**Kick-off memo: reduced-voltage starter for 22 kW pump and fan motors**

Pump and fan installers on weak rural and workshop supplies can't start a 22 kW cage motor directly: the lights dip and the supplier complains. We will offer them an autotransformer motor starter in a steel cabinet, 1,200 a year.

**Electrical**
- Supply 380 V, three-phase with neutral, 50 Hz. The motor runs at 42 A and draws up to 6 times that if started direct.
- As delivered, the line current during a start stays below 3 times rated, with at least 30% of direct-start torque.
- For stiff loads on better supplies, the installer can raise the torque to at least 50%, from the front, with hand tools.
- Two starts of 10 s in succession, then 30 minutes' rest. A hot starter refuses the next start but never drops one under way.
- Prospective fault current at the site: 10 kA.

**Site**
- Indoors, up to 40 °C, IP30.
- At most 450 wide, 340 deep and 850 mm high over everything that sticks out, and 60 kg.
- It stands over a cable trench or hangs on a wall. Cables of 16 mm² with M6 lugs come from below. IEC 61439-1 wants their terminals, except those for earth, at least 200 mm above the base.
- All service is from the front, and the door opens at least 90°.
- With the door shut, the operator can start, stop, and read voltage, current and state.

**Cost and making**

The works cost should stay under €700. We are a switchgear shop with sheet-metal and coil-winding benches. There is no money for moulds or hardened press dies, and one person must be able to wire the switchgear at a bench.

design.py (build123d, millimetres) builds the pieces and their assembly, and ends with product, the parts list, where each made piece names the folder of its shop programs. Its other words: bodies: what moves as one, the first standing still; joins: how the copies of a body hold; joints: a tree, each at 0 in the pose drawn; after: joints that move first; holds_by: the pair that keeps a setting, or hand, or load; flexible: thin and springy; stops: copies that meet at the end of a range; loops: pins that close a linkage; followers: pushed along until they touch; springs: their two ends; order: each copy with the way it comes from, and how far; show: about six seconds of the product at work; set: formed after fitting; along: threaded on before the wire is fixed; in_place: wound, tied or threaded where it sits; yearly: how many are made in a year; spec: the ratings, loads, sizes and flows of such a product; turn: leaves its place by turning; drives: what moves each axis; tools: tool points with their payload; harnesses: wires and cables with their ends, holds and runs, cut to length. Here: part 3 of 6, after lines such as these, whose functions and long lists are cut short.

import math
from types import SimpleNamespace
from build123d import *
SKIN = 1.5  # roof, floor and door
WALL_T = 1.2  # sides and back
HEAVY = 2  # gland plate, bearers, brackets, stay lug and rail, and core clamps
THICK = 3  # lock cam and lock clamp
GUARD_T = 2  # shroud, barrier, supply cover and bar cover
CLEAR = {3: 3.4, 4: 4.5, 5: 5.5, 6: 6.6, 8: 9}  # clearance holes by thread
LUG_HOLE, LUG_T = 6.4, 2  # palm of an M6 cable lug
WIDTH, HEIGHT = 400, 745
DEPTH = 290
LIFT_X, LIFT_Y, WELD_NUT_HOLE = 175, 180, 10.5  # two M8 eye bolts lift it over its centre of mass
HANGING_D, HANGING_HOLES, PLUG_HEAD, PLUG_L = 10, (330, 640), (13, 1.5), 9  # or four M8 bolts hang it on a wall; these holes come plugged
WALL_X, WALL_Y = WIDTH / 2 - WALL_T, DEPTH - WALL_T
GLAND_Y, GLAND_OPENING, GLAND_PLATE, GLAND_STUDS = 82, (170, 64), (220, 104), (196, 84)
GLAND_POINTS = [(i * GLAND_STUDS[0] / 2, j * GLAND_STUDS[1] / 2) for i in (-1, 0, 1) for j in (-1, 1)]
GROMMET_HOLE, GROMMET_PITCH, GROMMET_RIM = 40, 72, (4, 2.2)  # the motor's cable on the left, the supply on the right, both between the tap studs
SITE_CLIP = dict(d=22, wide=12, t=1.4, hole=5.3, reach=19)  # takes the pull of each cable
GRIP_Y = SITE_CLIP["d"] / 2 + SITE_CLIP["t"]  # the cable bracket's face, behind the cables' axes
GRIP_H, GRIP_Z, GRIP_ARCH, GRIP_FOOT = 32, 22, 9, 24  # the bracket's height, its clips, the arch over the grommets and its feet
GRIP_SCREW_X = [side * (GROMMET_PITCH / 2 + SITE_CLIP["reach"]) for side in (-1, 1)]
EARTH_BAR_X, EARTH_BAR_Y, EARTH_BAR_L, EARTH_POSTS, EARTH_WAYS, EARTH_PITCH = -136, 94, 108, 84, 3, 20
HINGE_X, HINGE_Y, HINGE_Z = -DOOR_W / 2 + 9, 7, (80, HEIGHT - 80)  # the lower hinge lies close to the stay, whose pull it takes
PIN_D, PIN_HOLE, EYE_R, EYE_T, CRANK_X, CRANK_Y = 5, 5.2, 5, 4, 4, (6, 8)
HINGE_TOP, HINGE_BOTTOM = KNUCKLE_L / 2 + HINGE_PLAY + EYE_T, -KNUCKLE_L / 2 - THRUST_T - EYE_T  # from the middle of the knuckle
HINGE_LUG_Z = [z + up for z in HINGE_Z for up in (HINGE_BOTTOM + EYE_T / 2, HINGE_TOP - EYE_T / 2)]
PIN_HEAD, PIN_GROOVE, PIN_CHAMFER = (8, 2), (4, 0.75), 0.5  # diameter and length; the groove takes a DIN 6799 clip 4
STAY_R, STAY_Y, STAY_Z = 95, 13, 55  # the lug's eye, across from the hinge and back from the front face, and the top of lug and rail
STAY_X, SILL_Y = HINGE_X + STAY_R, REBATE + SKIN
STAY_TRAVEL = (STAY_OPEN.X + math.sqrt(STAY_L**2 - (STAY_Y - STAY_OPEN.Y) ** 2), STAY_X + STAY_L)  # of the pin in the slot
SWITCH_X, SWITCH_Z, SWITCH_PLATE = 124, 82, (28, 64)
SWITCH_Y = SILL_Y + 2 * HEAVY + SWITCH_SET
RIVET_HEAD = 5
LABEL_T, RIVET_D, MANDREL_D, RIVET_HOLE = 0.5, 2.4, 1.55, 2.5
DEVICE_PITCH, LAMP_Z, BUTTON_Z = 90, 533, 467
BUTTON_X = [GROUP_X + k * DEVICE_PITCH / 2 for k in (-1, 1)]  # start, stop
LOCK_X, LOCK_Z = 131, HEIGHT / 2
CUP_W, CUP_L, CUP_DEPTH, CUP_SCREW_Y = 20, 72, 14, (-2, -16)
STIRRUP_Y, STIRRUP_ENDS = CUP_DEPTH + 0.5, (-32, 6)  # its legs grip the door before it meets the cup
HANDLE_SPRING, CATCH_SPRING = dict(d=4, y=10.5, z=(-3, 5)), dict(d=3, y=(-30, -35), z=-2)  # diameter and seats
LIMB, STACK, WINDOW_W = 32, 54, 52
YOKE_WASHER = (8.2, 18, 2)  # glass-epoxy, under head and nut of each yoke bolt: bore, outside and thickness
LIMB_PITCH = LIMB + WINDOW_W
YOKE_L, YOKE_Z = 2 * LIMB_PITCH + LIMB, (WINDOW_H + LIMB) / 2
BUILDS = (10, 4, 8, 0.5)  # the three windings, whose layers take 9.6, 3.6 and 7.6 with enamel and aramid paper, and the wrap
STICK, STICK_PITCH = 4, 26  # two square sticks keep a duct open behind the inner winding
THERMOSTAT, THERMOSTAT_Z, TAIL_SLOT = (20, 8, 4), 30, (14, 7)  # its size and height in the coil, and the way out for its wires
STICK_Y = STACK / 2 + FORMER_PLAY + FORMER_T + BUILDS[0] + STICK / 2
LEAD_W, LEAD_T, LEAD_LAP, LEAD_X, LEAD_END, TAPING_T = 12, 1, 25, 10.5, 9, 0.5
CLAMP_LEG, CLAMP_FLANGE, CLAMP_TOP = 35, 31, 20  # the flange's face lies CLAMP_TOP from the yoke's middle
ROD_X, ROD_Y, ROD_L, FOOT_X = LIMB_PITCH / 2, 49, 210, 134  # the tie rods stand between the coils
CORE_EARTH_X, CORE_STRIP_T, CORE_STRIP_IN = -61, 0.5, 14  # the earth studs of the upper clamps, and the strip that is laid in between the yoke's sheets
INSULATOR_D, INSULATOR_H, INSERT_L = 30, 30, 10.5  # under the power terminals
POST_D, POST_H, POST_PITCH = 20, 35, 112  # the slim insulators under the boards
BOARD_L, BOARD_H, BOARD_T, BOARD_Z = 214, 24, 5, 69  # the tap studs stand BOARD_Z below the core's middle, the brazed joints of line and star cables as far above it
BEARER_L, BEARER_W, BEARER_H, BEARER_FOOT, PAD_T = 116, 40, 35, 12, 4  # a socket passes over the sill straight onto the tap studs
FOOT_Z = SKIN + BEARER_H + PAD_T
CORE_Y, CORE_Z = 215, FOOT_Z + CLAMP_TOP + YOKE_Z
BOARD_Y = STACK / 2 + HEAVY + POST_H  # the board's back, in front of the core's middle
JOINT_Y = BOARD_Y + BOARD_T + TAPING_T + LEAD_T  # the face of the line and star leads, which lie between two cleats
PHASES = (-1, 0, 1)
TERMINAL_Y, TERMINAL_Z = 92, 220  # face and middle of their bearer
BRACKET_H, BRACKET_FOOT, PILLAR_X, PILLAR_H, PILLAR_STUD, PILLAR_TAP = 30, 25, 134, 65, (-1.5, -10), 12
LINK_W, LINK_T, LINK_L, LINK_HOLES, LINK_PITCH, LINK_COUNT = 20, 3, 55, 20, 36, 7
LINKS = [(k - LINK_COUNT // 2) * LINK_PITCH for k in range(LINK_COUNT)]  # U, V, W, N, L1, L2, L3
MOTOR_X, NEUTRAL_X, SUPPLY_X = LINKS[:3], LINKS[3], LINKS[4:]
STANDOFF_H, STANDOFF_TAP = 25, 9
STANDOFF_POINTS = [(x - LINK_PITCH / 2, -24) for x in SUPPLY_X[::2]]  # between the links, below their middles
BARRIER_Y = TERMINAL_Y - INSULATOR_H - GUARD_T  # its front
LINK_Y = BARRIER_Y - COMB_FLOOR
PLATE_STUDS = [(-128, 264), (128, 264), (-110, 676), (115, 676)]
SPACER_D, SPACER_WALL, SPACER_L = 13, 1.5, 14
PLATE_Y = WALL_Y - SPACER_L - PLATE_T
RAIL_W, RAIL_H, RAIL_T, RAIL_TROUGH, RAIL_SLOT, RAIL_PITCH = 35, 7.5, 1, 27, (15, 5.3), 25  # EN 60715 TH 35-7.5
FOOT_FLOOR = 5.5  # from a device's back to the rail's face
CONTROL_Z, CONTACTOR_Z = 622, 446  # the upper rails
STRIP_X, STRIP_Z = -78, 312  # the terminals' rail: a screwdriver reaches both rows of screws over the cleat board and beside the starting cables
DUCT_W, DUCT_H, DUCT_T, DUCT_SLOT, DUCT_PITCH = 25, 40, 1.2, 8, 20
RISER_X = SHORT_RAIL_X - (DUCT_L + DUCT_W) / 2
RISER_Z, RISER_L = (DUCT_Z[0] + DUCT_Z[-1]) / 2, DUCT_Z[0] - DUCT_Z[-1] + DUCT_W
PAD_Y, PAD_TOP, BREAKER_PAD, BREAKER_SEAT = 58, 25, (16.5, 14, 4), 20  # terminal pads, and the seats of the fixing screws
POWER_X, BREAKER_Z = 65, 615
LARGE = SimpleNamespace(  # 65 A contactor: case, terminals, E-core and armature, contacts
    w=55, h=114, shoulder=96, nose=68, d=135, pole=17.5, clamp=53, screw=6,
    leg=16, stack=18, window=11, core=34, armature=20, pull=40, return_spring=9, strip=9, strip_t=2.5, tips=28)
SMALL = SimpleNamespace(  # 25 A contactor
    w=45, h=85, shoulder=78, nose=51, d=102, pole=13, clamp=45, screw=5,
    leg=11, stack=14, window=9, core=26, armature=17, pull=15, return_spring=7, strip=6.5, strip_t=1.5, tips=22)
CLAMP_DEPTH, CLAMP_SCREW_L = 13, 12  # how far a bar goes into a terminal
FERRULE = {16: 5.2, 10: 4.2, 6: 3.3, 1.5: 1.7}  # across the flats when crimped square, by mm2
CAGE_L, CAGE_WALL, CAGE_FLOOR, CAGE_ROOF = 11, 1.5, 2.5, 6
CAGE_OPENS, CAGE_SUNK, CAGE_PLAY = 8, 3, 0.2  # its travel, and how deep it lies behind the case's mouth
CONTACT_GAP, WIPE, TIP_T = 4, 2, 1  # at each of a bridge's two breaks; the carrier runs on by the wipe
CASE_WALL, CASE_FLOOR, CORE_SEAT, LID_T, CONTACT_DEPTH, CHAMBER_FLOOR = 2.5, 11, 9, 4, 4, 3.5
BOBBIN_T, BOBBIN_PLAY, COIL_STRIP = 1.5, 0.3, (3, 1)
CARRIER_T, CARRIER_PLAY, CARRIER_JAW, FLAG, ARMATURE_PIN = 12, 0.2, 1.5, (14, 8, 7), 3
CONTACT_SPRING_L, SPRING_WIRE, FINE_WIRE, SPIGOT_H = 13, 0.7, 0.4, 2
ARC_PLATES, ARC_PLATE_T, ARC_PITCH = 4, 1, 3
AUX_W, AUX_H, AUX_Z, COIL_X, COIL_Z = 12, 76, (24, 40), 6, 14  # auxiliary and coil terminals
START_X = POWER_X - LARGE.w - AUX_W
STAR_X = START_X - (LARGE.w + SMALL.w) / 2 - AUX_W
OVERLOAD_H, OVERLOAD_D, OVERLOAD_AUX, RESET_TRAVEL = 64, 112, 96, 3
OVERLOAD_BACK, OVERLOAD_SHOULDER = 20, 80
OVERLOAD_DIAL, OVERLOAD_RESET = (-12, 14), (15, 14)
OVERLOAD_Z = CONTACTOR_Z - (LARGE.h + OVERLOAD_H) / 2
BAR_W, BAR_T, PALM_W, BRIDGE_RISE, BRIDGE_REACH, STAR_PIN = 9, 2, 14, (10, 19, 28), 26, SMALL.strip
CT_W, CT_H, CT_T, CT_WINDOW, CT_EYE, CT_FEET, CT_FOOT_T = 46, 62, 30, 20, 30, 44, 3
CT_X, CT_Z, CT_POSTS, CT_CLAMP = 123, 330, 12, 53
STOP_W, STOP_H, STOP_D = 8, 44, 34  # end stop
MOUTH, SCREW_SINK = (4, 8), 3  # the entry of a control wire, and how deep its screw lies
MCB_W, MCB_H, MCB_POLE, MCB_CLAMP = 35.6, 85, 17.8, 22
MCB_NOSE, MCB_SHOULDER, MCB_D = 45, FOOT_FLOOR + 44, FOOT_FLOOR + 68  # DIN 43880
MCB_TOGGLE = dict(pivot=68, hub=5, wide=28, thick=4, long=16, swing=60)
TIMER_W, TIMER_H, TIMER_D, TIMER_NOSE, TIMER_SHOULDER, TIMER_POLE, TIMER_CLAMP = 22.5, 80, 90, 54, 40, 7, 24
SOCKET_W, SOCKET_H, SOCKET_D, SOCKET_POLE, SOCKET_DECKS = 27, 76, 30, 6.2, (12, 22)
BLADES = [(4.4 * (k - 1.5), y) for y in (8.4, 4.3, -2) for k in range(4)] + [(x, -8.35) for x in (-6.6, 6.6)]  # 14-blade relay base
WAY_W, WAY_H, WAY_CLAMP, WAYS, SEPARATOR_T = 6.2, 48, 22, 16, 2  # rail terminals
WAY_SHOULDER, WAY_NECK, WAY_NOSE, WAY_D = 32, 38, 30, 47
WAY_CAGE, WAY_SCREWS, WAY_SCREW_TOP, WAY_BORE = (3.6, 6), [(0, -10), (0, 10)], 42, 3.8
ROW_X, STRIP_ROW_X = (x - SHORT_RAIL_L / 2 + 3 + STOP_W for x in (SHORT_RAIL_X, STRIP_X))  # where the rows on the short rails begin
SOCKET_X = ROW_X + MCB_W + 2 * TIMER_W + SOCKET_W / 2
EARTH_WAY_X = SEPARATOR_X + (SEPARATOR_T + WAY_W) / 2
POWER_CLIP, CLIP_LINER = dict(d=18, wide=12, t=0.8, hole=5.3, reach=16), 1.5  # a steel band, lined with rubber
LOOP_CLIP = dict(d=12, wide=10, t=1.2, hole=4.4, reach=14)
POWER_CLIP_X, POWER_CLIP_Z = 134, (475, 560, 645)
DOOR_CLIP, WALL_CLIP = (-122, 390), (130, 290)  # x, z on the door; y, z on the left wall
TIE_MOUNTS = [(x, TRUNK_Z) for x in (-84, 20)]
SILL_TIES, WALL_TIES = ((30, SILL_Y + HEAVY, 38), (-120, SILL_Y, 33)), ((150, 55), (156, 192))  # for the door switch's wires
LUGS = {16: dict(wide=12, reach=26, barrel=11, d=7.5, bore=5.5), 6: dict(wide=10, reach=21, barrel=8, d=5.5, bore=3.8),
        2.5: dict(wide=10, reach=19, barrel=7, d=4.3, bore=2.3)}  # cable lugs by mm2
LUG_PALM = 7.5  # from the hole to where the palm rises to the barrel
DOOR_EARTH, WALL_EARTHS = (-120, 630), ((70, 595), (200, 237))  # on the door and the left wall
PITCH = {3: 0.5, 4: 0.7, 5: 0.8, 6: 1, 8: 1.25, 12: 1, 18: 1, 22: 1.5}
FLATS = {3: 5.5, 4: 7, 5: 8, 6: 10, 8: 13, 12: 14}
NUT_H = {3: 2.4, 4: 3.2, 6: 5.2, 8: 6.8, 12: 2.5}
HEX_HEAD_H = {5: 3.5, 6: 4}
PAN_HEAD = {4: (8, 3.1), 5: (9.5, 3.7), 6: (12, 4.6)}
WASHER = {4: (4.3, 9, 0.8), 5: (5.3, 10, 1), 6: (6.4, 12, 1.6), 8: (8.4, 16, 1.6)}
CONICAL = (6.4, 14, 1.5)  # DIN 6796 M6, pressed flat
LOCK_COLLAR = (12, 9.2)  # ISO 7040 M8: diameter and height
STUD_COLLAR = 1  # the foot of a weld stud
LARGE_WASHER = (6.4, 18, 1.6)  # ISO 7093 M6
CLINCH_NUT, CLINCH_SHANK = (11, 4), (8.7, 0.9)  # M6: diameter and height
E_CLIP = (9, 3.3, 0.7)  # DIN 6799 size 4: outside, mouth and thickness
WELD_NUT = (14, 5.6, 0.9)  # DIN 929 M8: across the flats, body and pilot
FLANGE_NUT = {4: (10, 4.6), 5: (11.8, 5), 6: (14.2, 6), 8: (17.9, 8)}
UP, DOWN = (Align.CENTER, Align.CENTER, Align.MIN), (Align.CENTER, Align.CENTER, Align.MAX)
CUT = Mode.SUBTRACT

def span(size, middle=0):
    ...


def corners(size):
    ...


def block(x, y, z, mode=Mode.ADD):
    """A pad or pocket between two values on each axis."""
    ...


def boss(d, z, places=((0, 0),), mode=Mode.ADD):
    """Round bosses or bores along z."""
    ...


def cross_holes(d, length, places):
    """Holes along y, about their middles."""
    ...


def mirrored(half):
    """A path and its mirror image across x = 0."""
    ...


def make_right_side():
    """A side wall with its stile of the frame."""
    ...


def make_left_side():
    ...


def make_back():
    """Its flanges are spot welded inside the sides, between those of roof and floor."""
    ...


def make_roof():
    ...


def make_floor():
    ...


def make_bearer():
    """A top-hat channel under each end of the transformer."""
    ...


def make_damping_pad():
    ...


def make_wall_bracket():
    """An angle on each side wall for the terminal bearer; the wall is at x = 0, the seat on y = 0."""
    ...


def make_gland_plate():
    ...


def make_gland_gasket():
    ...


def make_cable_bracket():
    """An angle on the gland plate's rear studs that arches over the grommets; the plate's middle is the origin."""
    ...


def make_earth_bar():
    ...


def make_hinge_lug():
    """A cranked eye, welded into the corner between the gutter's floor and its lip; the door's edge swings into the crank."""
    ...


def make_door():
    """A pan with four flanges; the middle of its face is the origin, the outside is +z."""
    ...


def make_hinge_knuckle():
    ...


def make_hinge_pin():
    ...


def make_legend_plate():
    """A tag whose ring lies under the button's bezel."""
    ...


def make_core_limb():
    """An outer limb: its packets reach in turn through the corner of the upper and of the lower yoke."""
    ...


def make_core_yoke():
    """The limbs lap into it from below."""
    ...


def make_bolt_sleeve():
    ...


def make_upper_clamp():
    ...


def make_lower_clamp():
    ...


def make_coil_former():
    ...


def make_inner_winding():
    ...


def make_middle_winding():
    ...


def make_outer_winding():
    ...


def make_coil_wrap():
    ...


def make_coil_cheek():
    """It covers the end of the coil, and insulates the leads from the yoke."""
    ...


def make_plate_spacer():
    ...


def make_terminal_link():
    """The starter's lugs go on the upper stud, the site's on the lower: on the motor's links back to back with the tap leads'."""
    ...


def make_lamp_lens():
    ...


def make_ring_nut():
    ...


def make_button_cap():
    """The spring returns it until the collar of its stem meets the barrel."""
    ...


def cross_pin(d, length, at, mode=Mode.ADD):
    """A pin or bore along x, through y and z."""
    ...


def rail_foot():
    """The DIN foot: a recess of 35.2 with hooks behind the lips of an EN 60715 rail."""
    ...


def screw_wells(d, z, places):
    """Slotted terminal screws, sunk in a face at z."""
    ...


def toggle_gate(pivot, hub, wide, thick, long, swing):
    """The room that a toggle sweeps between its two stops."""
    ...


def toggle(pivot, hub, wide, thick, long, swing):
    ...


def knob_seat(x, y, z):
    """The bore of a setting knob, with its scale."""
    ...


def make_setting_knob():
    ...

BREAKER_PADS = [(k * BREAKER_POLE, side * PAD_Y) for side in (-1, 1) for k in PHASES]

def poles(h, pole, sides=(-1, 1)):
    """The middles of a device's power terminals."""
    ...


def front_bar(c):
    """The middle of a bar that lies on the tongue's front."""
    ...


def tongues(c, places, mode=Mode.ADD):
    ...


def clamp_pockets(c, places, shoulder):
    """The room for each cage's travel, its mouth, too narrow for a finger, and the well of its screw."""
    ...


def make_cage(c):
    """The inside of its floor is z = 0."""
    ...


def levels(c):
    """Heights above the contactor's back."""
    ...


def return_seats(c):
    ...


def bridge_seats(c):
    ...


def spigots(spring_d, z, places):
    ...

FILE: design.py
def e_core(c, high):
    """The yoke lies on z = 0; the outer legs and the yoke are half as wide as the centre leg."""
    with BuildPart() as core:
        with BuildSketch(Plane.YZ):
            Rectangle(2 * (c.leg + c.window), high, align=(Align.CENTER, Align.MIN))
            with Locations(*[(y, c.leg / 2) for y in span(c.leg + c.window)]):
                Rectangle(c.window, high, align=(Align.CENTER, Align.MIN), mode=CUT)
        extrude(amount=c.stack / 2, both=True)
        cross_pin(ARMATURE_PIN, c.stack, (0, c.leg / 4), CUT)
    return core.part


def make_contactor_core(c):
    return e_core(c, c.core)


def make_contactor_armature(c):
    return e_core(c, c.armature)


def make_contactor_bobbin(c):
    """Its upper cheek seats the return springs."""
    low, high = levels(c).bobbin
    with BuildPart() as bobbin:
        block(span(c.stack + 2 * BOBBIN_T), span(c.leg + 2 * BOBBIN_T), (low, high))
        for z in ((low, low + BOBBIN_T), (high - BOBBIN_T, high)):
            block(span(c.stack + 2 * c.return_spring + 5), span(c.leg + 2 * c.window - 1), z)
        spigots(c.return_spring, (high, high + SPIGOT_H), return_seats(c))
        block(span(c.stack + 2 * BOBBIN_PLAY), span(c.leg + 2 * BOBBIN_PLAY), (low, high), CUT)
        for x, _ in return_seats(c):  # for the coil's two ends
            block(span(COIL_STRIP[0], x), span(COIL_STRIP[1]), (low, low + BOBBIN_T), CUT)
    return bobbin.part


def coil_strips(c, mode=Mode.ADD):
    """From the coil's ends, beside the core, to the terminals A1 and A2."""
    (wide, t), end = COIL_STRIP, c.h / 2 - 4
    for x, _ in return_seats(c):
        block(span(wide, x), span(t), (COIL_Z - t / 2, levels(c).bobbin[0] + BOBBIN_T), mode)
        block(span(wide, x), (0, end), span(t, COIL_Z), mode)
        block((math.copysign(COIL_X - wide / 2, x), x), (end - wide, end), span(t, COIL_Z), mode)


def make_contactor_coil(c):
    (low, high), build = levels(c).bobbin, c.window - 2 * BOBBIN_T
    eye = (c.stack + 2 * BOBBIN_T, c.leg + 2 * BOBBIN_T)
    with BuildPart() as coil:
        with BuildSketch(Plane.XY.offset(low + BOBBIN_T)):
            RectangleRounded(eye[0] + 2 * build, eye[1] + 2 * build, build)
            Rectangle(*eye, mode=CUT)
        extrude(amount=high - low - 2 * BOBBIN_T)
        coil_strips(c)
    return coil.part


def contact_strips(c, mode=Mode.ADD):
    """Each begins as the tongue of a terminal, rises behind it and runs in under the bridge."""
    top, cage = levels(c).strips, c.h / 2 - CAGE_SUNK - CAGE_L - CAGE_PLAY
    tongues(c, poles(c.h, c.pole), mode)
    for x, _ in bridge_seats(c):
        for side in (-1, 1):
            block(span(c.strip, x), (side * (cage - c.strip_t), side * cage), (c.clamp, top), mode)
            block(span(c.strip, x), (side * (c.tips - c.strip) / 2, side * cage), (top - c.strip_t, top), mode)


def contact_tips(c, z):
    boss(c.strip - 1, z, [(x, y) for x, _ in bridge_seats(c) for y in span(c.tips)])


def make_contactor_contacts(c):
    top = levels(c).strips
    with BuildPart() as contacts:
        contact_strips(c)
        contact_tips(c, (top, top + TIP_T))
    return contacts.part


def make_contactor_bridges(c):
    z = levels(c).bridge
    with BuildPart() as bridges:
        with BuildSketch(Plane.XY.offset(z)):
            with Locations(*bridge_seats(c)):
                RectangleRounded(c.strip, c.tips + c.strip, 1)
        extrude(amount=c.strip_t)
        contact_tips(c, (z - TIP_T, z))
        spigots(c.strip - 1, (z + c.strip_t, z + c.strip_t + SPIGOT_H), bridge_seats(c))
    return bridges.part


def make_contactor_carrier(c):
    """It is pinned to the armature, has a window for each bridge, and shows its position by a flag."""
    z = levels(c)
    with BuildPart() as carrier:
        block(span(c.w - 2 * CASE_WALL - 2), span(CARRIER_T), (z.armature, z.lid))
        block(span(FLAG[0]), span(FLAG[1]), (z.lid, z.lid + FLAG[2]))
        with Locations(*[(x, 0, z.armature) for x in span(c.stack + CARRIER_JAW)]):
            Box(CARRIER_JAW, CARRIER_T, c.leg / 2, align=DOWN)
        cross_pin(ARMATURE_PIN, c.stack, (0, z.armature - c.leg / 4))
        with Locations(*[(x, y, z.bridge) for x, y in bridge_seats(c)]):
            Box(c.strip + 2 * CARRIER_PLAY, CARRIER_T, z.window - z.bridge, align=UP, mode=CUT)
        spigots(c.strip - 1, (z.window - SPIGOT_H, z.window), bridge_seats(c))
        spigots(c.return_spring, (z.armature - SPIGOT_H, z.armature), return_seats(c))
    return carrier.part


def arc_levels(c):
    return [levels(c).strips + ARC_PITCH * (k + 1) for k in range(ARC_PLATES)]


def make_contactor_arc_plates(c):
    """Notched steel plates beyond each break draw the arc in and split it."""
    near, far = (c.tips + c.strip) / 2 + 1.5, c.nose / 2 - CASE_WALL
    half = [(c.pole / 2 - CASE_WALL, far), (c.pole / 2 - CASE_WALL, near), (c.strip / 3, near)]
    with BuildPart() as plates:
        with BuildSketch(*[Plane.XY.offset(z) for z in arc_levels(c)]):
            with Locations(*[Location((x, y, 0), turn) for x, y in bridge_seats(c) for turn in (0, 180)]):
                Polygon(*[(-x, y) for x, y in half], (0, (near + far) / 2), *half[::-1], align=None)
        extrude(amount=ARC_PLATE_T)
    return plates.part


def make_contactor_cover(c):
    """Three arc chambers with their vents, and the carrier's guide."""
    z, room = levels(c), (c.w - 2 * CASE_WALL, c.nose - 2 * CASE_WALL)
    with BuildPart() as cover:
        block(span(c.w), span(c.nose), (c.shoulder, c.d))
        chamfer(cover.edges().group_by(Axis.Z)[-1], 2)
        block(span(room[0]), span(room[1]), (z.strips - c.strip_t - CHAMBER_FLOOR, c.shoulder))
        with Locations(*[(x, y, z.strips - c.strip_t) for x, y in bridge_seats(c)]):
            Box(c.pole - 2 * CASE_WALL, room[1], z.lid - z.strips + c.strip_t, align=UP, mode=CUT)
        with Locations(*[(x, 0, level + (ARC_PITCH + ARC_PLATE_T) / 2) for x, _ in bridge_seats(c) for level in arc_levels(c)[1:]]):
            Box(c.strip, c.nose, ARC_PLATE_T, mode=CUT)
        block(span(room[0] - 2 + 2 * CARRIER_PLAY), span(CARRIER_T + 2 * CARRIER_PLAY), (0, z.lid), CUT)
        block(span(FLAG[0] + 2 * CARRIER_PLAY), span(FLAG[1] + 2 * CARRIER_PLAY), (z.lid, c.d), CUT)
    return cover.part


def make_contactor_case(c):
    """With the coil's terminals at the top rear and a block of two auxiliary contacts on the left."""
    aux = -(c.w + AUX_W) / 2
    with BuildPart() as case:
        Box(c.w, c.h, c.shoulder, align=UP)
        for side in (-1, 1):  # the waist between magnet and terminals
            block(span(c.w), (side * (c.h / 2 - 9), side * c.h), (COIL_Z + 8, c.clamp - 13), CUT)
        for high, top in ((AUX_H, AUX_Z[1] + 10), (AUX_H - 20, AUX_Z[1] + 22)):
            block(span(AUX_W, aux), span(high), (8, top))
            screw_wells(6, top, [(aux, y) for y in span(high - 10)])
        cross_holes(*MOUTH, [(aux, y, z) for y in span(AUX_H) for z in AUX_Z] + [(x, c.h / 2, COIL_Z) for x in (-COIL_X, COIL_X)])
        block(span(c.w - 2 * CASE_WALL), span(c.nose - 2 * CASE_WALL), (CASE_FLOOR, c.shoulder), CUT)
        block(span(c.stack), span(2 * (c.leg + c.window)), (CORE_SEAT, CASE_FLOOR), CUT)
        clamp_pockets(c, poles(c.h, c.pole), c.shoulder)
        contact_strips(c, CUT)
        coil_strips(c, CUT)
        rail_foot()
    return case.part


def make_spring(d, length, wire=SPRING_WIRE):
    with BuildPart() as spring:
        boss(d, (0, length))
        boss(d - 2 * wire, (0, length), mode=CUT)
    return spring.part


def make_return_spring(c):
    return make_spring(c.return_spring, levels(c).armature - levels(c).bobbin[1])


def make_contact_spring(c):
    return make_spring(c.strip - 1, CONTACT_SPRING_L)


OVERLOAD_CLAMPS = poles(OVERLOAD_H, LARGE.pole, [-1])
OVERLOAD_STEP, OVERLOAD_POSTS = 16 - OVERLOAD_H / 2, (-20, -10, 10, 20)  # the face of the auxiliary terminals, and their places


def make_overload_case():
    with BuildPart() as case:
        block(span(LARGE.w), span(OVERLOAD_H), (OVERLOAD_BACK, OVERLOAD_SHOULDER))
        block(span(LARGE.w), (OVERLOAD_STEP, OVERLOAD_H / 2), (OVERLOAD_SHOULDER, OVERLOAD_D))
        clamp_pockets(LARGE, OVERLOAD_CLAMPS, OVERLOAD_SHOULDER)
        cross_holes(*MOUTH, [(x, OVERLOAD_STEP, OVERLOAD_AUX) for x in OVERLOAD_POSTS])
        screw_wells(6, OVERLOAD_D, [(x, OVERLOAD_STEP + 6) for x in OVERLOAD_POSTS])
        knob_seat(*OVERLOAD_DIAL, OVERLOAD_D)
        boss(8.2, (OVERLOAD_D - 4 - RESET_TRAVEL, OVERLOAD_D), [OVERLOAD_RESET], CUT)
    return case.part


def make_overload_terminals():
    with BuildPart() as terminals:
        tongues(LARGE, OVERLOAD_CLAMPS)
        for x, _ in OVERLOAD_CLAMPS:
            block(span(BAR_W, x), (OVERLOAD_H / 2, OVERLOAD_H / 2 + CLAMP_DEPTH), span(BAR_T, front_bar(LARGE)))
    return terminals.part


def make_overload_reset():
    with BuildPart() as button:
        boss(8, (-4, 4))
        fillet(button.edges().group_by(Axis.Z)[-1], 1)
    return button.part


def make_control_breaker():
    with BuildPart() as case:
        Box(MCB_W, MCB_H, MCB_SHOULDER, align=UP)
        Box(MCB_W, MCB_NOSE, MCB_D, align=UP)
        cross_holes(6, 10, [(x, y, MCB_CLAMP) for x, y in corners((MCB_POLE, MCB_H))])
        screw_wells(7, MCB_SHOULDER, corners((MCB_POLE, MCB_H - 18)))
        add(toggle_gate(**MCB_TOGGLE), mode=CUT)
        rail_foot()
    return case.part


def make_control_toggle():
    return toggle(**MCB_TOGGLE)


def make_timer():
    with BuildPart() as case:
        Box(TIMER_W, TIMER_NOSE, TIMER_D, align=UP)
        chamfer(case.edges().group_by(Axis.Z)[-1], 0.8)
        Box(TIMER_W, TIMER_H, TIMER_SHOULDER, align=UP)
        cross_holes(*MOUTH, [(k * TIMER_POLE, y, TIMER_CLAMP) for k in PHASES for y in span(TIMER_H)])
        screw_wells(5, TIMER_SHOULDER, [(k * TIMER_POLE, y) for k in PHASES for y in span(TIMER_H - 12)])
        knob_seat(0, 0, TIMER_D)
        rail_foot()
    return case.part


def make_relay_socket():
    columns = [(k - 1.5) * SOCKET_POLE for k in range(4)]
    with BuildPart() as socket:
        Box(SOCKET_W, SOCKET_H, SOCKET_D, align=UP)
        cross_holes(*MOUTH, [(x, y, z) for x in columns for y in span(SOCKET_H) for z in SOCKET_DECKS])
        screw_wells(5, SOCKET_D, [(x, y) for x in columns for rows in (10, 28) for y in span(SOCKET_H - rows)])
        with Locations(*[(x, y, SOCKET_D) for x, y in BLADES]):
            Box(3, 0.8, 7.5, align=DOWN, mode=CUT)
        rail_foot()
    return socket.part


def make_auxiliary_relay():
    with BuildPart() as relay:
        Box(21.5, 28, 35, align=UP)
        fillet(relay.edges().group_by(Axis.Z)[-1], 1)
        with Locations(*BLADES):
            Box(2.6, 0.5, 6.4, align=DOWN)
    return relay.part


def make_rail_terminal():
    with BuildPart() as terminal:
        with BuildSketch(Plane.YZ):
            Polygon(*mirrored([(WAY_H / 2, 0), (WAY_H / 2, WAY_SHOULDER), (WAY_NOSE / 2, WAY_NECK), (WAY_NOSE / 2, WAY_D)]), align=None)
        extrude(amount=WAY_W / 2, both=True)
        cross_holes(WAY_BORE, 4, [(0, y, WAY_CLAMP) for y in span(WAY_H)])
        block(span(WAY_CAGE[0]), span(WAY_H - 2), span(WAY_CAGE[1], WAY_CLAMP), CUT)
        boss(WAY_BORE, (WAY_CLAMP, WAY_D), WAY_SCREWS, CUT)
        rail_foot()
    return terminal.part


def make_terminal_clamps():
    """The current bar of a rail terminal, with its two cages and screws."""
    with BuildPart() as clamps:
        block(span(WAY_CAGE[0]), span(WAY_H - 2), span(WAY_CAGE[1], WAY_CLAMP))
        boss(WAY_BORE - 0.4, (WAY_CLAMP, WAY_SCREW_TOP), WAY_SCREWS)
        with Locations(*[(x, y, WAY_SCREW_TOP) for x, y in WAY_SCREWS]):
            Box(WAY_W, 0.7, 2, mode=CUT)
        cross_holes(2.8, 30, [(0, y, WAY_CLAMP) for y in span(WAY_H)])
    return clamps.part


def make_separator():
    with BuildPart() as plate:
        with BuildSketch(Plane.YZ):
            Polygon(*mirrored([(WAY_H / 2 + 2, 0), (WAY_H / 2 + 2, WAY_NECK), (WAY_NOSE / 2, WAY_D + 5)]), align=None)
        extrude(amount=SEPARATOR_T / 2, both=True)
        rail_foot()
    return plate.part


def make_end_stop():
    with BuildPart() as stop:
        Box(STOP_W, STOP_H, STOP_D, align=UP)
        chamfer(stop.edges().group_by(Axis.Z)[-1].filter_by(Axis.X), 6)
        screw_wells(5.5, STOP_D, [(0, 0)])
        rail_foot()
    return stop.part


def make_current_transformer():
    with BuildPart() as case:
        Box(CT_W, CT_T, CT_H, align=UP)
        fillet(case.edges().group_by(Axis.Z)[-1].filter_by(Axis.Y), 10)
        Box(16, CT_FEET + 12, CT_FOOT_T, align=UP)
        cross_holes(CT_WINDOW, CT_T, [(0, 0, CT_EYE)])
        cross_holes(*MOUTH, [(x, CT_T / 2, CT_CLAMP) for x in span(CT_POSTS)])
        screw_wells(6, CT_H, [(x, CT_T / 2 - 6) for x in span(CT_POSTS)])
        boss(CLEAR[4], (0, CT_FOOT_T), [(0, y) for y in span(CT_FEET)], CUT)
    return case.part


def make_thermal_switch():
    with BuildPart() as switch:
        Box(*THERMOSTAT, align=UP)
        fillet(switch.edges().group_by(Axis.Z)[-1].filter_by(Axis.X), 1.5)
    return switch.part


def make_rail(length):
    x, t = RAIL_TROUGH / 2, RAIL_T
    with BuildPart() as rail:
        with BuildSketch(Plane.YZ):
            Polygon(*mirrored([(x, 0), (x, RAIL_H - t), (RAIL_W / 2, RAIL_H - t), (RAIL_W / 2, RAIL_H), (x - t, RAIL_H), (x - t, t)]), align=None)
        extrude(amount=length / 2, both=True)
        with BuildSketch():
            with GridLocations(RAIL_PITCH, 0, length // RAIL_PITCH, 1):
                SlotOverall(*RAIL_SLOT)
        extrude(amount=t, mode=CUT)
    return rail.part


def make_duct(length, screws, branches=()):
    """Slotted duct along x; its fingers are broken out where another duct meets it."""
    slots = 2 * int((length - DUCT_PITCH) / 2 // DUCT_PITCH) + 1
    with BuildPart() as duct:
        Box(length, DUCT_W, DUCT_H, align=UP)
        block(span(length), span(DUCT_W - 2 * DUCT_T), (DUCT_T, DUCT_H), CUT)
        with Locations((0, 0, 6)), GridLocations(DUCT_PITCH, 0, slots, 1):
            Box(DUCT_SLOT, DUCT_W, DUCT_H, align=UP, mode=CUT)
        for x in branches:
            block(span(DUCT_W + DUCT_SLOT, x), (-DUCT_W, 0), (DUCT_T, DUCT_H), CUT)
        boss(CLEAR[4], (0, DUCT_T), [(x, 0) for x in span(screws)], CUT)
    return duct.part


def make_duct_lid(length):
    with BuildPart() as lid:
        Box(length, DUCT_W, DUCT_T, align=UP)
        with GridLocations(0, DUCT_W - 3 * DUCT_T, 1, 2):
            Box(length, DUCT_T, 2.5, align=DOWN)  # these lips snap into the duct's fingers
    return lid.part


# ---------------------------------------------------------------- Bought fittings and fasteners

def make_insulator(d, high):
    with BuildPart() as post:
        boss(0.8 * d, (0, high))
        with BuildSketch(Plane.XY.offset(0.3 * high)):
            RegularPolygon(d / 2, 8, rotation=22.5)
        extrude(amount=0.4 * high)
        for z in (0, high):
            boss(6, span(2 * INSERT_L, z), mode=CUT)
    return post.part


def make_standoff():
    with BuildPart() as standoff:
        hexagon(5, (0, STANDOFF_H))
        for z in (0, STANDOFF_H):
            boss(4, span(2 * STANDOFF_TAP, z), mode=CUT)
    return standoff.part


def make_hole_plug():
    """Its head seats on z = 0, and the barbs of its four fingers snap behind the sheet."""
    r, (head, high) = HANGING_D / 2, PLUG_HEAD
    with BuildPart() as plug:
        with BuildSketch(Plane.XZ):
            Polygon((r - 1, 0), (r - 1, -PLUG_L), (r - 0.5, -PLUG_L), (r + 0.4, -WALL_T), (r - 0.05, -WALL_T), (r - 0.05, 0), align=None)
        revolve(axis=Axis.Z)
        with PolarLocations(0, 2, angular_range=180):
            Box(head, 1.4, PLUG_L, align=DOWN, mode=CUT)
        boss(head, (0, high))
        fillet(plug.edges().group_by(Axis.Z)[-1], 1)
    return plug.part


def make_cable_lug(wide, reach, barrel, d, bore):
    """A tube pressed flat at one end: the palm lies on z = 0, and the cable leaves along +y."""
    with BuildPart() as lug:
        with BuildSketch(Plane.XZ.offset(-LUG_PALM)):
            RectangleRounded(wide, LUG_T, 0.2 * LUG_T, align=(Align.CENTER, Align.MIN))
        with BuildSketch(Plane.XZ.offset(barrel - reach)):
            RectangleRounded(d, d, d / 2 - 0.3, align=(Align.CENTER, Align.MIN))
        loft()
        extrude(lug.faces().sort_by(Axis.Y)[-1], barrel)
        boss(wide, (0, LUG_T))
        block(span(wide), (0, LUG_PALM), (0, LUG_T))
        boss(LUG_HOLE, (0, LUG_T), mode=CUT)
        cross_holes(bore, 2 * barrel, [(0, reach, d / 2)])
    return lug.part


def make_grommet():
    rim, t = GROMMET_RIM
    with BuildPart() as grommet:
        for z in ((-t, 0), (HEAVY, HEAVY + t)):
            boss(GROMMET_HOLE + 2 * rim, z)
        fillet(grommet.edges().filter_by(GeomType.CIRCLE), 0.8)
        boss(GROMMET_HOLE, (0, HEAVY))
        boss(GROMMET_HOLE - 2 * rim, (-t, HEAVY + t - 1), mode=CUT)  # the installer pierces the skin
    return grommet.part


def make_p_clip(d, wide, t, hole, reach):
    """The cable runs along y over x = 0; the screw stands at x = reach."""
    with BuildPart() as clip:
        with BuildSketch(Plane.XZ):
            Rectangle(reach + wide / 2, 2 * t, align=Align.MIN)
            with Locations((0, d / 2 + t)):
                Circle(d / 2 + t)
                Circle(d / 2, mode=CUT)
        extrude(amount=wide / 2, both=True)
        boss(hole, (0, 2 * t), [(reach, 0)], CUT)
    return clip.part


def make_clip_liner(d, wide, t, **_):
    with BuildPart() as liner:
        with BuildSketch(Plane.XZ):
            with Locations((0, d / 2 + t)):
                Circle(d / 2)
                Circle(d / 2 - CLIP_LINER, mode=CUT)
        extrude(amount=wide / 2, both=True)
    return liner.part


def make_tie_mount():
    with BuildPart() as mount:
        Box(19, 19, 1.5, align=UP)
        Box(10, 6, 5, align=UP)
        block(span(5), span(6), (1.5, 3.5), CUT)
    return mount.part


def hexagon(d, z):
    """The flats of a nut or head for the thread d."""
    with BuildSketch(Plane.XY.offset(z[0]), mode=Mode.PRIVATE) as flats:
        RegularPolygon(FLATS[d] / 2, 6, major_radius=False)
    extrude(flats.sketch, z[1] - z[0])


def make_hex_bolt(d, length):
    with BuildPart() as bolt:
        boss(d, (-length, 0))
        chamfer(bolt.edges().group_by(Axis.Z)[0], 0.6)
        hexagon(d, (0, HEX_HEAD_H[d]))
    return bolt.part


def make_pan_screw(d, length):
    head, high = PAN_HEAD[d]
    with BuildPart() as screw:
        boss(head, (0, high))
        fillet(screw.edges().group_by(Axis.Z)[-1], 0.55 * high)
        boss(d, (-length, 0))
        with Locations((0, 0, high)), PolarLocations(0, 2, angular_range=180):
            Box(d, 0.22 * d, high, mode=CUT)
    return screw.part


def make_set_screw(d, length):
    with BuildPart() as screw:
        boss(d, (-length, 0))
        chamfer(screw.edges().group_by(Axis.Z)[0], 0.6)
        with BuildSketch():
            RegularPolygon(d / 4, 6, major_radius=False)
        extrude(amount=-d / 2, mode=CUT)
    return screw.part


def make_nut(d):
    with BuildPart() as nut:
        hexagon(d, (0, NUT_H[d]))
        boss(d, (0, NUT_H[d]), mode=CUT)
    return nut.part


def make_lock_nut():
    """ISO 7040 M8, with its nylon ring in a collar."""
    d, high = LOCK_COLLAR
    with BuildPart() as nut:
        boss(d, (0, high))
        fillet(nut.edges().group_by(Axis.Z)[-1], 1)
        hexagon(8, (0, NUT_H[8]))
        boss(8, (0, high), mode=CUT)
    return nut.part


def make_weld_nut():
    """DIN 929 M8: its pilot stands in the sheet."""
    flats, high, pilot = WELD_NUT
    with BuildPart() as nut:
        with BuildSketch():
            RegularPolygon(flats / 2, 6, major_radius=False)
        extrude(amount=high)
        boss(WELD_NUT_HOLE - 0.1, (-pilot, 0))
        boss(8, (-pilot, high), mode=CUT)
    return nut.part


def make_flange_nut(d):
    flange, high = FLANGE_NUT[d]
    with BuildPart() as nut:
        boss(flange, (0, 0.25 * high))
        hexagon(d, (0, high))
        boss(d, (0, high), mode=CUT)
    return nut.part


def make_washer(bore, outside, t):
    with BuildPart() as washer:
        boss(outside, (0, t))
        boss(bore, (0, t), mode=CUT)
    return washer.part


def make_weld_stud(d, length):
    with BuildPart() as stud:
        boss(d, (0, length))
        chamfer(stud.edges().group_by(Axis.Z)[-1], 0.6 * PITCH[d])
        boss(min(d + 1.5, 9), (0, STUD_COLLAR))
    return stud.part


def make_clinch_stud(length):
    with BuildPart() as stud:
        boss(6, (0, length))
        chamfer(stud.edges().group_by(Axis.Z)[-1], 0.6)
    return stud.part


def make_tie_rod():
    with BuildPart() as rod:
        boss(6, (-ROD_L, 0))
    return rod.part


def make_clinch_nut():
    (d, high), (shank, deep) = CLINCH_NUT, CLINCH_SHANK
    with BuildPart() as nut:
        boss(d, (0, high))
        boss(shank, (-deep, 0))
        boss(6, (-deep, high), mode=CUT)
    return nut.part

def make_pillar():
    with BuildPart() as pillar:
        boss(11.8, (0, PILLAR_H))
        chamfer(pillar.edges().filter_by(GeomType.CIRCLE), 0.8)
        with BuildSketch():
            RegularPolygon(FLATS[6] / 2, 6, major_radius=False, rotation=30)
        extrude(amount=PILLAR_H, mode=Mode.INTERSECT)
        boss(4.7, (PILLAR_STUD[0], 0))
        boss(6, PILLAR_STUD)
        chamfer(pillar.edges().group_by(Axis.Z)[0], 0.6)
        boss(6, (PILLAR_H - PILLAR_TAP, PILLAR_H), mode=CUT)
    return pillar.part


def make_e_clip():
    d, mouth, t = E_CLIP
    with BuildPart() as clip:
        boss(d, (0, t))
        boss(PIN_GROOVE[0], (0, t), mode=CUT)
        block(span(mouth), (-d, 0), (0, t), CUT)
    return clip.part


def make_rivet_body():
    """A blind rivet as set, through nameplate and door."""
    r, bore, back = RIVET_D / 2, MANDREL_D / 2, -LABEL_T - SKIN
    with BuildPart() as body:
        with BuildSketch(Plane.XZ):
            with BuildLine():
                Polyline((RIVET_HEAD / 2, 0.35), (RIVET_HEAD / 2, 0), (r, 0), (r, back))
                Spline((r, back), (1.75, back - 0.4 * RIVET_D), (0.54 * RIVET_D, back - RIVET_D), tangents=((1, 0), (-0.2, -1)))
                Polyline((0.54 * RIVET_D, back - RIVET_D), (bore, back - RIVET_D), (bore, 1))
                ThreePointArc((bore, 1), (0.32 * RIVET_HEAD, 0.82), (RIVET_HEAD / 2, 0.35))
            make_face()
        revolve(axis=Axis.Z)
    return body.part


def make_rivet_mandrel():
    tail = -LABEL_T - SKIN - RIVET_D
    with BuildPart() as mandrel:
        boss(MANDREL_D, (tail, 0.3))
        boss(0.92 * RIVET_D, (tail - 0.4 * RIVET_D, tail))
        fillet(mandrel.edges().group_by(Axis.Z)[0], 0.25 * RIVET_D)
    return mandrel.part


# ---------------------------------------------------------------- Places

def copies(piece, places):
    return [place * piece for place in places]


def facing_front(x, y, z):
    return Location((x, y, z), (90, 0, 0))


def facing_back(x, y, z):
    return Location((x, y, z), (-90, 0, 0))


def on_door(x, z, out=0):
    return facing_front(x, -out, z)


def behind_door(x, z, deep=0):
    return facing_back(x, SKIN + deep, z)


def on_wall(y, z, out=0):
    return Location((out - WALL_X, y, z), (0, 90, 0))


def on_plate(x, z, out=0):
    return facing_front(x, PLATE_Y - out, z)


def on_rail(x, z, out=0):
    return on_plate(x, z, RAIL_H - FOOT_FLOOR + out)


def on_board(x, z, out=0):
    return facing_front(x, CORE_Y - BOARD_Y - BOARD_T - out, z)


def on_link(x, z, out=0):
    return facing_front(x, LINK_Y - LINK_T - out, z)


def cage_places(place, c, places, conductors):
    return [place * Pos(x, y, c.clamp - behind) for (x, y), (behind, _) in zip(places, conductors)]


def clamp_screws(place, c, places, conductors):
    return [place * Pos(x, y, c.clamp + c.strip_t + before + CLAMP_SCREW_L) for (x, y), (_, before) in zip(places, conductors)]


def return_springs(place, c):
    return [place * Pos(x, y, levels(c).bobbin[1]) for x, y in return_seats(c)]


def contact_springs(place, c):
    return [place * Pos(x, y, levels(c).bridge + c.strip_t) for x, y in bridge_seats(c)]


OVER = Rot(0, 180, 0)
CORE, LOCK = Pos(0, CORE_Y, CORE_Z), on_door(LOCK_X, LOCK_Z)
HANDLE_SEAT, CATCH_SEAT = LOCK * Pos(0, HANDLE_SPRING["y"], HANDLE_SPRING["z"][0]), LOCK * Pos(0, CATCH_SPRING["y"][0], CATCH_SPRING["z"]) * Rot(90, 0, 0)
STIRRUP_SEATS = [facing_back(LOCK_X, STIRRUP_Y + THICK, LOCK_Z + y) for y in CUP_SCREW_Y]
BUTTONS = {name: on_door(x, BUTTON_Z, LABEL_T) for name, x in zip(("start button", "stop button"), BUTTON_X)}
COILS = [CORE * Pos(k * LIMB_PITCH, 0, 0) for k in PHASES]
LEAD_PLACES = [[coil * Pos(side * LEAD_X, 0, 0) * Rot(0, turn, 0) for coil in COILS] for side, turn in ((-1, 0), (-1, 180), (1, 180), (1, 0))]  # by layer: the ends above, the taps below
YOKES = (CORE_Z - YOKE_Z, CORE_Z + YOKE_Z)
YOKE_BOLTS = [(side * LIMB_PITCH, z) for z in YOKES for side in (-1, 1)]
YOKE_SEATS = [[facing(x, CORE_Y + side * (STACK / 2 + HEAVY), z) for x, z in YOKE_BOLTS] for facing, side in ((facing_front, -1), (facing_back, 1))]
YOKE_STACK = Pos(0, 0, YOKE_WASHER[2] + LARGE_WASHER[2])
BOARDS = (CORE_Z - BOARD_Z, CORE_Z + BOARD_Z)
BOARD_POSTS = [(x, z) for z in BOARDS for x in span(POST_PITCH)]
STANDOFFS = [facing_front(x, BARRIER_Y, TERMINAL_Z + z) for x, z in STANDOFF_POINTS]
THERMOSTAT_Y = [CORE_Y + STICK_Y + STICK / 2 + sum(BUILDS[1:3]), CORE_Y + STICK_Y - STICK / 2]  # on the copper of the outer winding, the hottest on the 80% tap, and of the inner one
THERMOSTATS = [facing_back(0, y, CORE_Z + THERMOSTAT_Z) * Rot(0, 0, 90) for y in THERMOSTAT_Y]
COIL_STUDS = [(k * LIMB_PITCH + x, BOARDS[0]) for k in PHASES for x in (-LEAD_X, LEAD_X)]
RODS = [(x, CORE_Y + y) for x, y in corners((2 * ROD_X, 2 * ROD_Y))]
FEET = [(x, CORE_Y + y) for x, y in corners((2 * FOOT_X, 2 * ROD_Y))]
CORE_TOP = YOKES[1] + CLAMP_TOP
REAR_EARTH, FRONT_EARTH = (Pos(CORE_EARTH_X, CORE_Y + side * ROD_Y, CORE_TOP) for side in (1, -1))
EARTHS = [*[on_wall(*at) for at in WALL_EARTHS], REAR_EARTH, behind_door(*DOOR_EARTH), FRONT_EARTH]
EARTH_SEATS = [place * Pos(0, 0, STUD_COLLAR + WASHER[6][2] + CORE_STRIP_T * (place is FRONT_EARTH)) for place in EARTHS]  # the bonds' ring lugs lie under the nut
# The two left-hand rods have a serrated nut on both faces of each flange: they bond the lower clamps to the upper ones, metal to metal
ROD_NUTS = [Pos(x, y, z) * Rot(turn, 0, 0) for z, turn, rods in
            ((CORE_TOP, 0, RODS), (FOOT_Z, 180, RODS), (CORE_TOP - HEAVY, 180, RODS[:2]), (FOOT_Z + HEAVY, 0, RODS[:2])) for x, y in rods]
LOOP_CLIPS = [on_wall(*WALL_CLIP), behind_door(*DOOR_CLIP)]
GLAND = Pos(0, GLAND_Y, SKIN + STUD_COLLAR + WASHER[5][2])  # the plate stops on washers when it has squeezed the foam by a third
EARTH_BAR = Pos(EARTH_BAR_X, EARTH_BAR_Y, SKIN + SPACER_L)
SITE_CLIPS = [GLAND * facing_front(x, GRIP_Y, HEAVY + GRIP_Z) * Rot(0, 0, turn) for x, turn in zip(span(GROMMET_PITCH), (180, 0))]
SITE_CLIP_SEATS = [place * Pos(SITE_CLIP["reach"], 0, 2 * SITE_CLIP["t"]) for place in SITE_CLIPS]
EARTH_BAR_FEET = [Pos(EARTH_BAR_X, y, SKIN) for y in span(EARTH_POSTS, EARTH_BAR_Y)]
EARTH_BAR_WAYS = [EARTH_BAR * Pos(0, (k - EARTH_WAYS // 2) * EARTH_PITCH, 0) for k in range(EARTH_WAYS)]
LINK_STUDS = [(x, TERMINAL_Z + z) for z in (LINK_HOLES, -LINK_HOLES) for x in LINKS]
BREAKER, OVERLOAD = on_plate(POWER_X, BREAKER_Z), on_rail(POWER_X, OVERLOAD_Z)
PAD_SCREWS = [BREAKER * Pos(x, y, PAD_TOP + (BAR_T if y < 0 else LUG_T)) for x, y in BREAKER_PADS]
LINK_BOTTOM, LINK_TOP = span(2 * LINK_HOLES, TERMINAL_Z)
LOW_TAPS, HIGH_TAPS = ([on_board(x, z, FLANGE_NUT[6][1]) for x, z in COIL_STUDS[k::2]] for k in range(2))
STAR_ENDS, LINE_ENDS = ([coil * facing_front(x, -JOINT_Y, BOARD_Z) for coil in COILS] for x in (-LEAD_X, LEAD_X))
SUPPLY_LUGS = [*[on_link(x, LINK_TOP) for x in SUPPLY_X], *[BREAKER * Pos(x, y, PAD_TOP) for x, y in BREAKER_PADS[3:]]]
MOTOR_LUGS, NEUTRAL_LUG = [on_link(x, LINK_TOP) for x in MOTOR_X], on_link(NEUTRAL_X, LINK_TOP)
TAP_LUGS = [*LOW_TAPS, *[on_link(x, LINK_BOTTOM, LUG_T) * Rot(180, 0, 0) for x in MOTOR_X]]  # delivered on the 65% tap
COIL_WASHERS = [*[place * Pos(0, 0, LUG_T) for place in LOW_TAPS], *HIGH_TAPS]
LINK_WASHERS = [on_link(x, z, LUG_T * (z == LINK_TOP or x in MOTOR_X)) for x, z in LINK_STUDS]
SHROUD_SEATS = [facing_front(side * PILLAR_X, TERMINAL_Y - PILLAR_H - GUARD_T, TERMINAL_Z) for side in (-1, 1)]
STAY_EYES = [Pos(x, STAY_Y, STAY_Z) for x in (STAY_X, STAY_TRAVEL[1])]
SWITCH_SEAT = facing_front(SWITCH_X, SWITCH_Y, SWITCH_Z)
DOOR_SWITCH = SWITCH_SEAT * Rot(0, 0, 90)
POWER_CLIPS = [on_plate(POWER_CLIP_X, z) * Rot(0, 0, 180) for z in POWER_CLIP_Z]
TIES = [*[behind_door(*at) for at in TIE_MOUNTS], *[facing_back(*at) for at in SILL_TIES], *[on_wall(*at) for at in WALL_TIES]]
START, RUN, STAR = (on_rail(x, CONTACTOR_Z) for x in (START_X, POWER_X, STAR_X))
BRIDGES = [on_rail((START_X + POWER_X) / 2 + k * LARGE.pole, CONTACTOR_Z + LARGE.h / 2, front_bar(LARGE)) for k in PHASES]
ROWS = [(ROW_X, SOCKET_X + SOCKET_W / 2, CONTROL_Z), (STRIP_ROW_X, EARTH_WAY_X + WAY_W / 2, STRIP_Z), (STAR_X - SMALL.w / 2 - AUX_W, POWER_X + LARGE.w / 2, CONTACTOR_Z)]
CLAMPED = {  # each device's terminals from the lower left, with what they clamp behind and before the tongue
    "start": (START, LARGE, poles(LARGE.h, LARGE.pole), 3 * [(FERRULE[10], 0)] + 2 * [(FERRULE[1.5], BAR_T)] + [(0, BAR_T)]),
    "run": (RUN, LARGE, poles(LARGE.h, LARGE.pole), 3 * [(0, BAR_T)] + 3 * [(BAR_T, BAR_T)]),
    "star": (STAR, SMALL, poles(SMALL.h, SMALL.pole), 3 * [(FERRULE[6], 0)] + 3 * [(0, BAR_T)]),
    "overload": (OVERLOAD, LARGE, OVERLOAD_CLAMPS, 3 * [(FERRULE[16], 0)])}
CAGES = {name: cage_places(*device) for name, device in CLAMPED.items()}
LINE_SCREWS = [place for name in ("start", "run", "overload") for place in clamp_screws(*CLAMPED[name])]
RISER = on_plate(RISER_X, RISER_Z) * Rot(0, 0, 90)

if __name__ == "__main__":
    bearer, pad, bracket, hinge_lug, knuckle, hinge_pin = make_bearer(), make_damping_pad(), make_wall_bracket(), make_hinge_lug(), make_hinge_knuckle(), make_hinge_pin()
    limb, yoke, upper_clamp, lower_clamp = make_core_limb(), make_core_yoke(), make_upper_clamp(), make_lower_clamp()
    former, cheek, wrap = make_coil_former(), make_coil_cheek(), make_coil_wrap()
    inner, middle, outer = make_inner_winding(), make_middle_winding(), make_outer_winding()
    spacer, link, legend, insulator, terminal, end_stop = make_plate_spacer(), make_terminal_link(), make_legend_plate(), make_insulator(INSULATOR_D, INSULATOR_H), make_rail_terminal(), make_end_stop()
    lens, ring_nut, cap, knob = make_lamp_lens(), make_ring_nut(), make_button_cap(), make_setting_knob()
    flange_nut = {d: make_flange_nut(d) for d in FLANGE_NUT}
    washer = {d: make_washer(*sizes) for d, sizes in WASHER.items()}
    conical, nut_m6, screw_m4, screw_m6 = make_washer(*CONICAL), make_nut(6), make_pan_screw(4, 8), make_pan_screw(6, 12)
    e_clip, tie_mount, sleeve, terminal_clamps = make_e_clip(), make_tie_mount(), make_bolt_sleeve(), make_terminal_clamps()
    post, large_washer, line_cage = make_insulator(POST_D, POST_H), make_washer(*LARGE_WASHER), make_cage(LARGE)
    cable_lug = {mm2: make_cable_lug(**sizes) for mm2, sizes in LUGS.items()}
    line_screw, link_stud = make_set_screw(LARGE.screw, CLAMP_SCREW_L), make_clinch_stud(20)
    bolt_m6 = {length: make_hex_bolt(6, length) for length in (16, 25, 80)}

    assembly = Compound(children=[
        Pos(0, 0, 0) * make_left_side(),  # Left side-1
        Pos(0, 0, 0) * make_right_side(),  # Right side-1
        Pos(0, 0, 0) * make_back(),  # Back-1
        *copies(make_hole_plug(), [facing_back(x, DEPTH, HEIGHT / 2 + z) for x, z in corners(HANGING_HOLES)]),  # Hole plug
        Pos(0, 0, HEIGHT) * OVER * make_roof(),  # Roof-1
        *[Pos(side * LIFT_X, LIFT_Y, HEIGHT - SKIN) * OVER * make_weld_nut() for side in (-1, 1)],  # Lifting nut
        *[Pos(side * LIFT_X, LIFT_Y, HEIGHT) * make_set_screw(8, 8) for side in (-1, 1)],  # Blanking screw
        Pos(0, 0, 0) * make_floor(),  # Floor-1
        *[Pos(side * FOOT_X, CORE_Y, SKIN) * bearer for side in (-1, 1)],  # Bearer
        *[Pos(side * WALL_X, TERMINAL_Y + HEAVY, TERMINAL_Z) * Rot(0, 90 + 90 * side, 0) * bracket for side in (-1, 1)],  # Wall bracket
        *[facing_back(side * PILLAR_X, TERMINAL_Y + 2 * HEAVY, TERMINAL_Z) * make_clinch_nut() for side in (-1, 1)],  # Bracket nut
        *[Pos(HINGE_X, HINGE_Y, z) * hinge_lug for z in HINGE_LUG_Z],  # Hinge lug
        *[Pos(x, y, SKIN + BEARER_H) * make_weld_stud(8, 20) for x, y in FEET],  # Foot stud
        *[facing_front(x, WALL_Y, z) * make_weld_stud(8, 30) for x, z in PLATE_STUDS],  # Plate stud
        *[Pos(x, GLAND_Y + y, SKIN) * make_weld_stud(5, 16) for x, y in GLAND_POINTS],  # Gland stud
        *[Pos(x, GLAND_Y + y, SKIN + STUD_COLLAR) * washer[5] for x, y in GLAND_POINTS],  # Gland washer
        Pos(0, GLAND_Y, SKIN) * make_gland_gasket(),  # Gland gasket-1
        GLAND * make_gland_plate(),  # Gland plate-1
        *[GLAND * Pos(x, 0, 0) * make_grommet() for x in span(GROMMET_PITCH)],  # Grommet
        GLAND * Pos(0, 0, HEAVY) * make_cable_bracket(),  # Cable bracket-1
        *[GLAND * Pos(x, y, 2 * HEAVY if x and y > 0 else HEAVY) * flange_nut[5] for x, y in GLAND_POINTS],  # Gland plate nut
        *copies(make_p_clip(**SITE_CLIP), SITE_CLIPS),  # Entry clip
        *copies(washer[5], SITE_CLIP_SEATS),  # Entry clip washer
        *[place * Pos(0, 0, WASHER[5][2]) * make_hex_bolt(5, 12) for place in SITE_CLIP_SEATS],  # Entry clip screw
        *[GLAND * facing_back(x, GRIP_Y + HEAVY, HEAVY + GRIP_Z) * flange_nut[5] for x in GRIP_SCREW_X],  # Entry clip nut
        *copies(make_weld_stud(8, 30), EARTH_BAR_FEET),  # Main earth stud
        EARTH_BAR * make_earth_bar(),  # Earth bar-1
        *[place * Pos(0, 0, SPACER_L + LINK_T) * flange_nut[8] for place in EARTH_BAR_FEET],  # Main earth nut
        *copies(link_stud, EARTH_BAR_WAYS),  # Earth bar stud
        *[place * Pos(0, 0, LINK_T) * conical for place in EARTH_BAR_WAYS],  # Earth bar washer
        *[place * Pos(0, 0, LINK_T + CONICAL[2]) * nut_m6 for place in EARTH_BAR_WAYS],  # Earth bar nut
        *[place * make_weld_stud(6, 16) for place in EARTHS],  # Earth stud
        *[place * Pos(0, 0, STUD_COLLAR) * washer[6] for place in EARTHS],  # Earth washer
        *copies(flange_nut[6], EARTH_SEATS),  # Earth nut
        *[place * Pos(LOOP_CLIP["reach"], 0, 0) * make_weld_stud(4, 10) for place in LOOP_CLIPS],  # Clip stud
        *[place * Pos(0, 0, STUD_COLLAR) * make_p_clip(**LOOP_CLIP) for place in LOOP_CLIPS],  # Loop clip
        *[place * Pos(LOOP_CLIP["reach"], 0, STUD_COLLAR + 2 * LOOP_CLIP["t"]) * flange_nut[4] for place in LOOP_CLIPS],  # Clip nut

        on_door(0, HEIGHT / 2) * make_door(),  # Door-1
        *[Pos(HINGE_X, HINGE_Y, z) * knuckle for z in HINGE_Z],  # Hinge knuckle
        *[Pos(HINGE_X, HINGE_Y, z + HINGE_TOP) * hinge_pin for z in HINGE_Z],  # Hinge pin
        *[Pos(HINGE_X, HINGE_Y, z + HINGE_BOTTOM + EYE_T) * washer[5] for z in HINGE_Z],  # Thrust washer
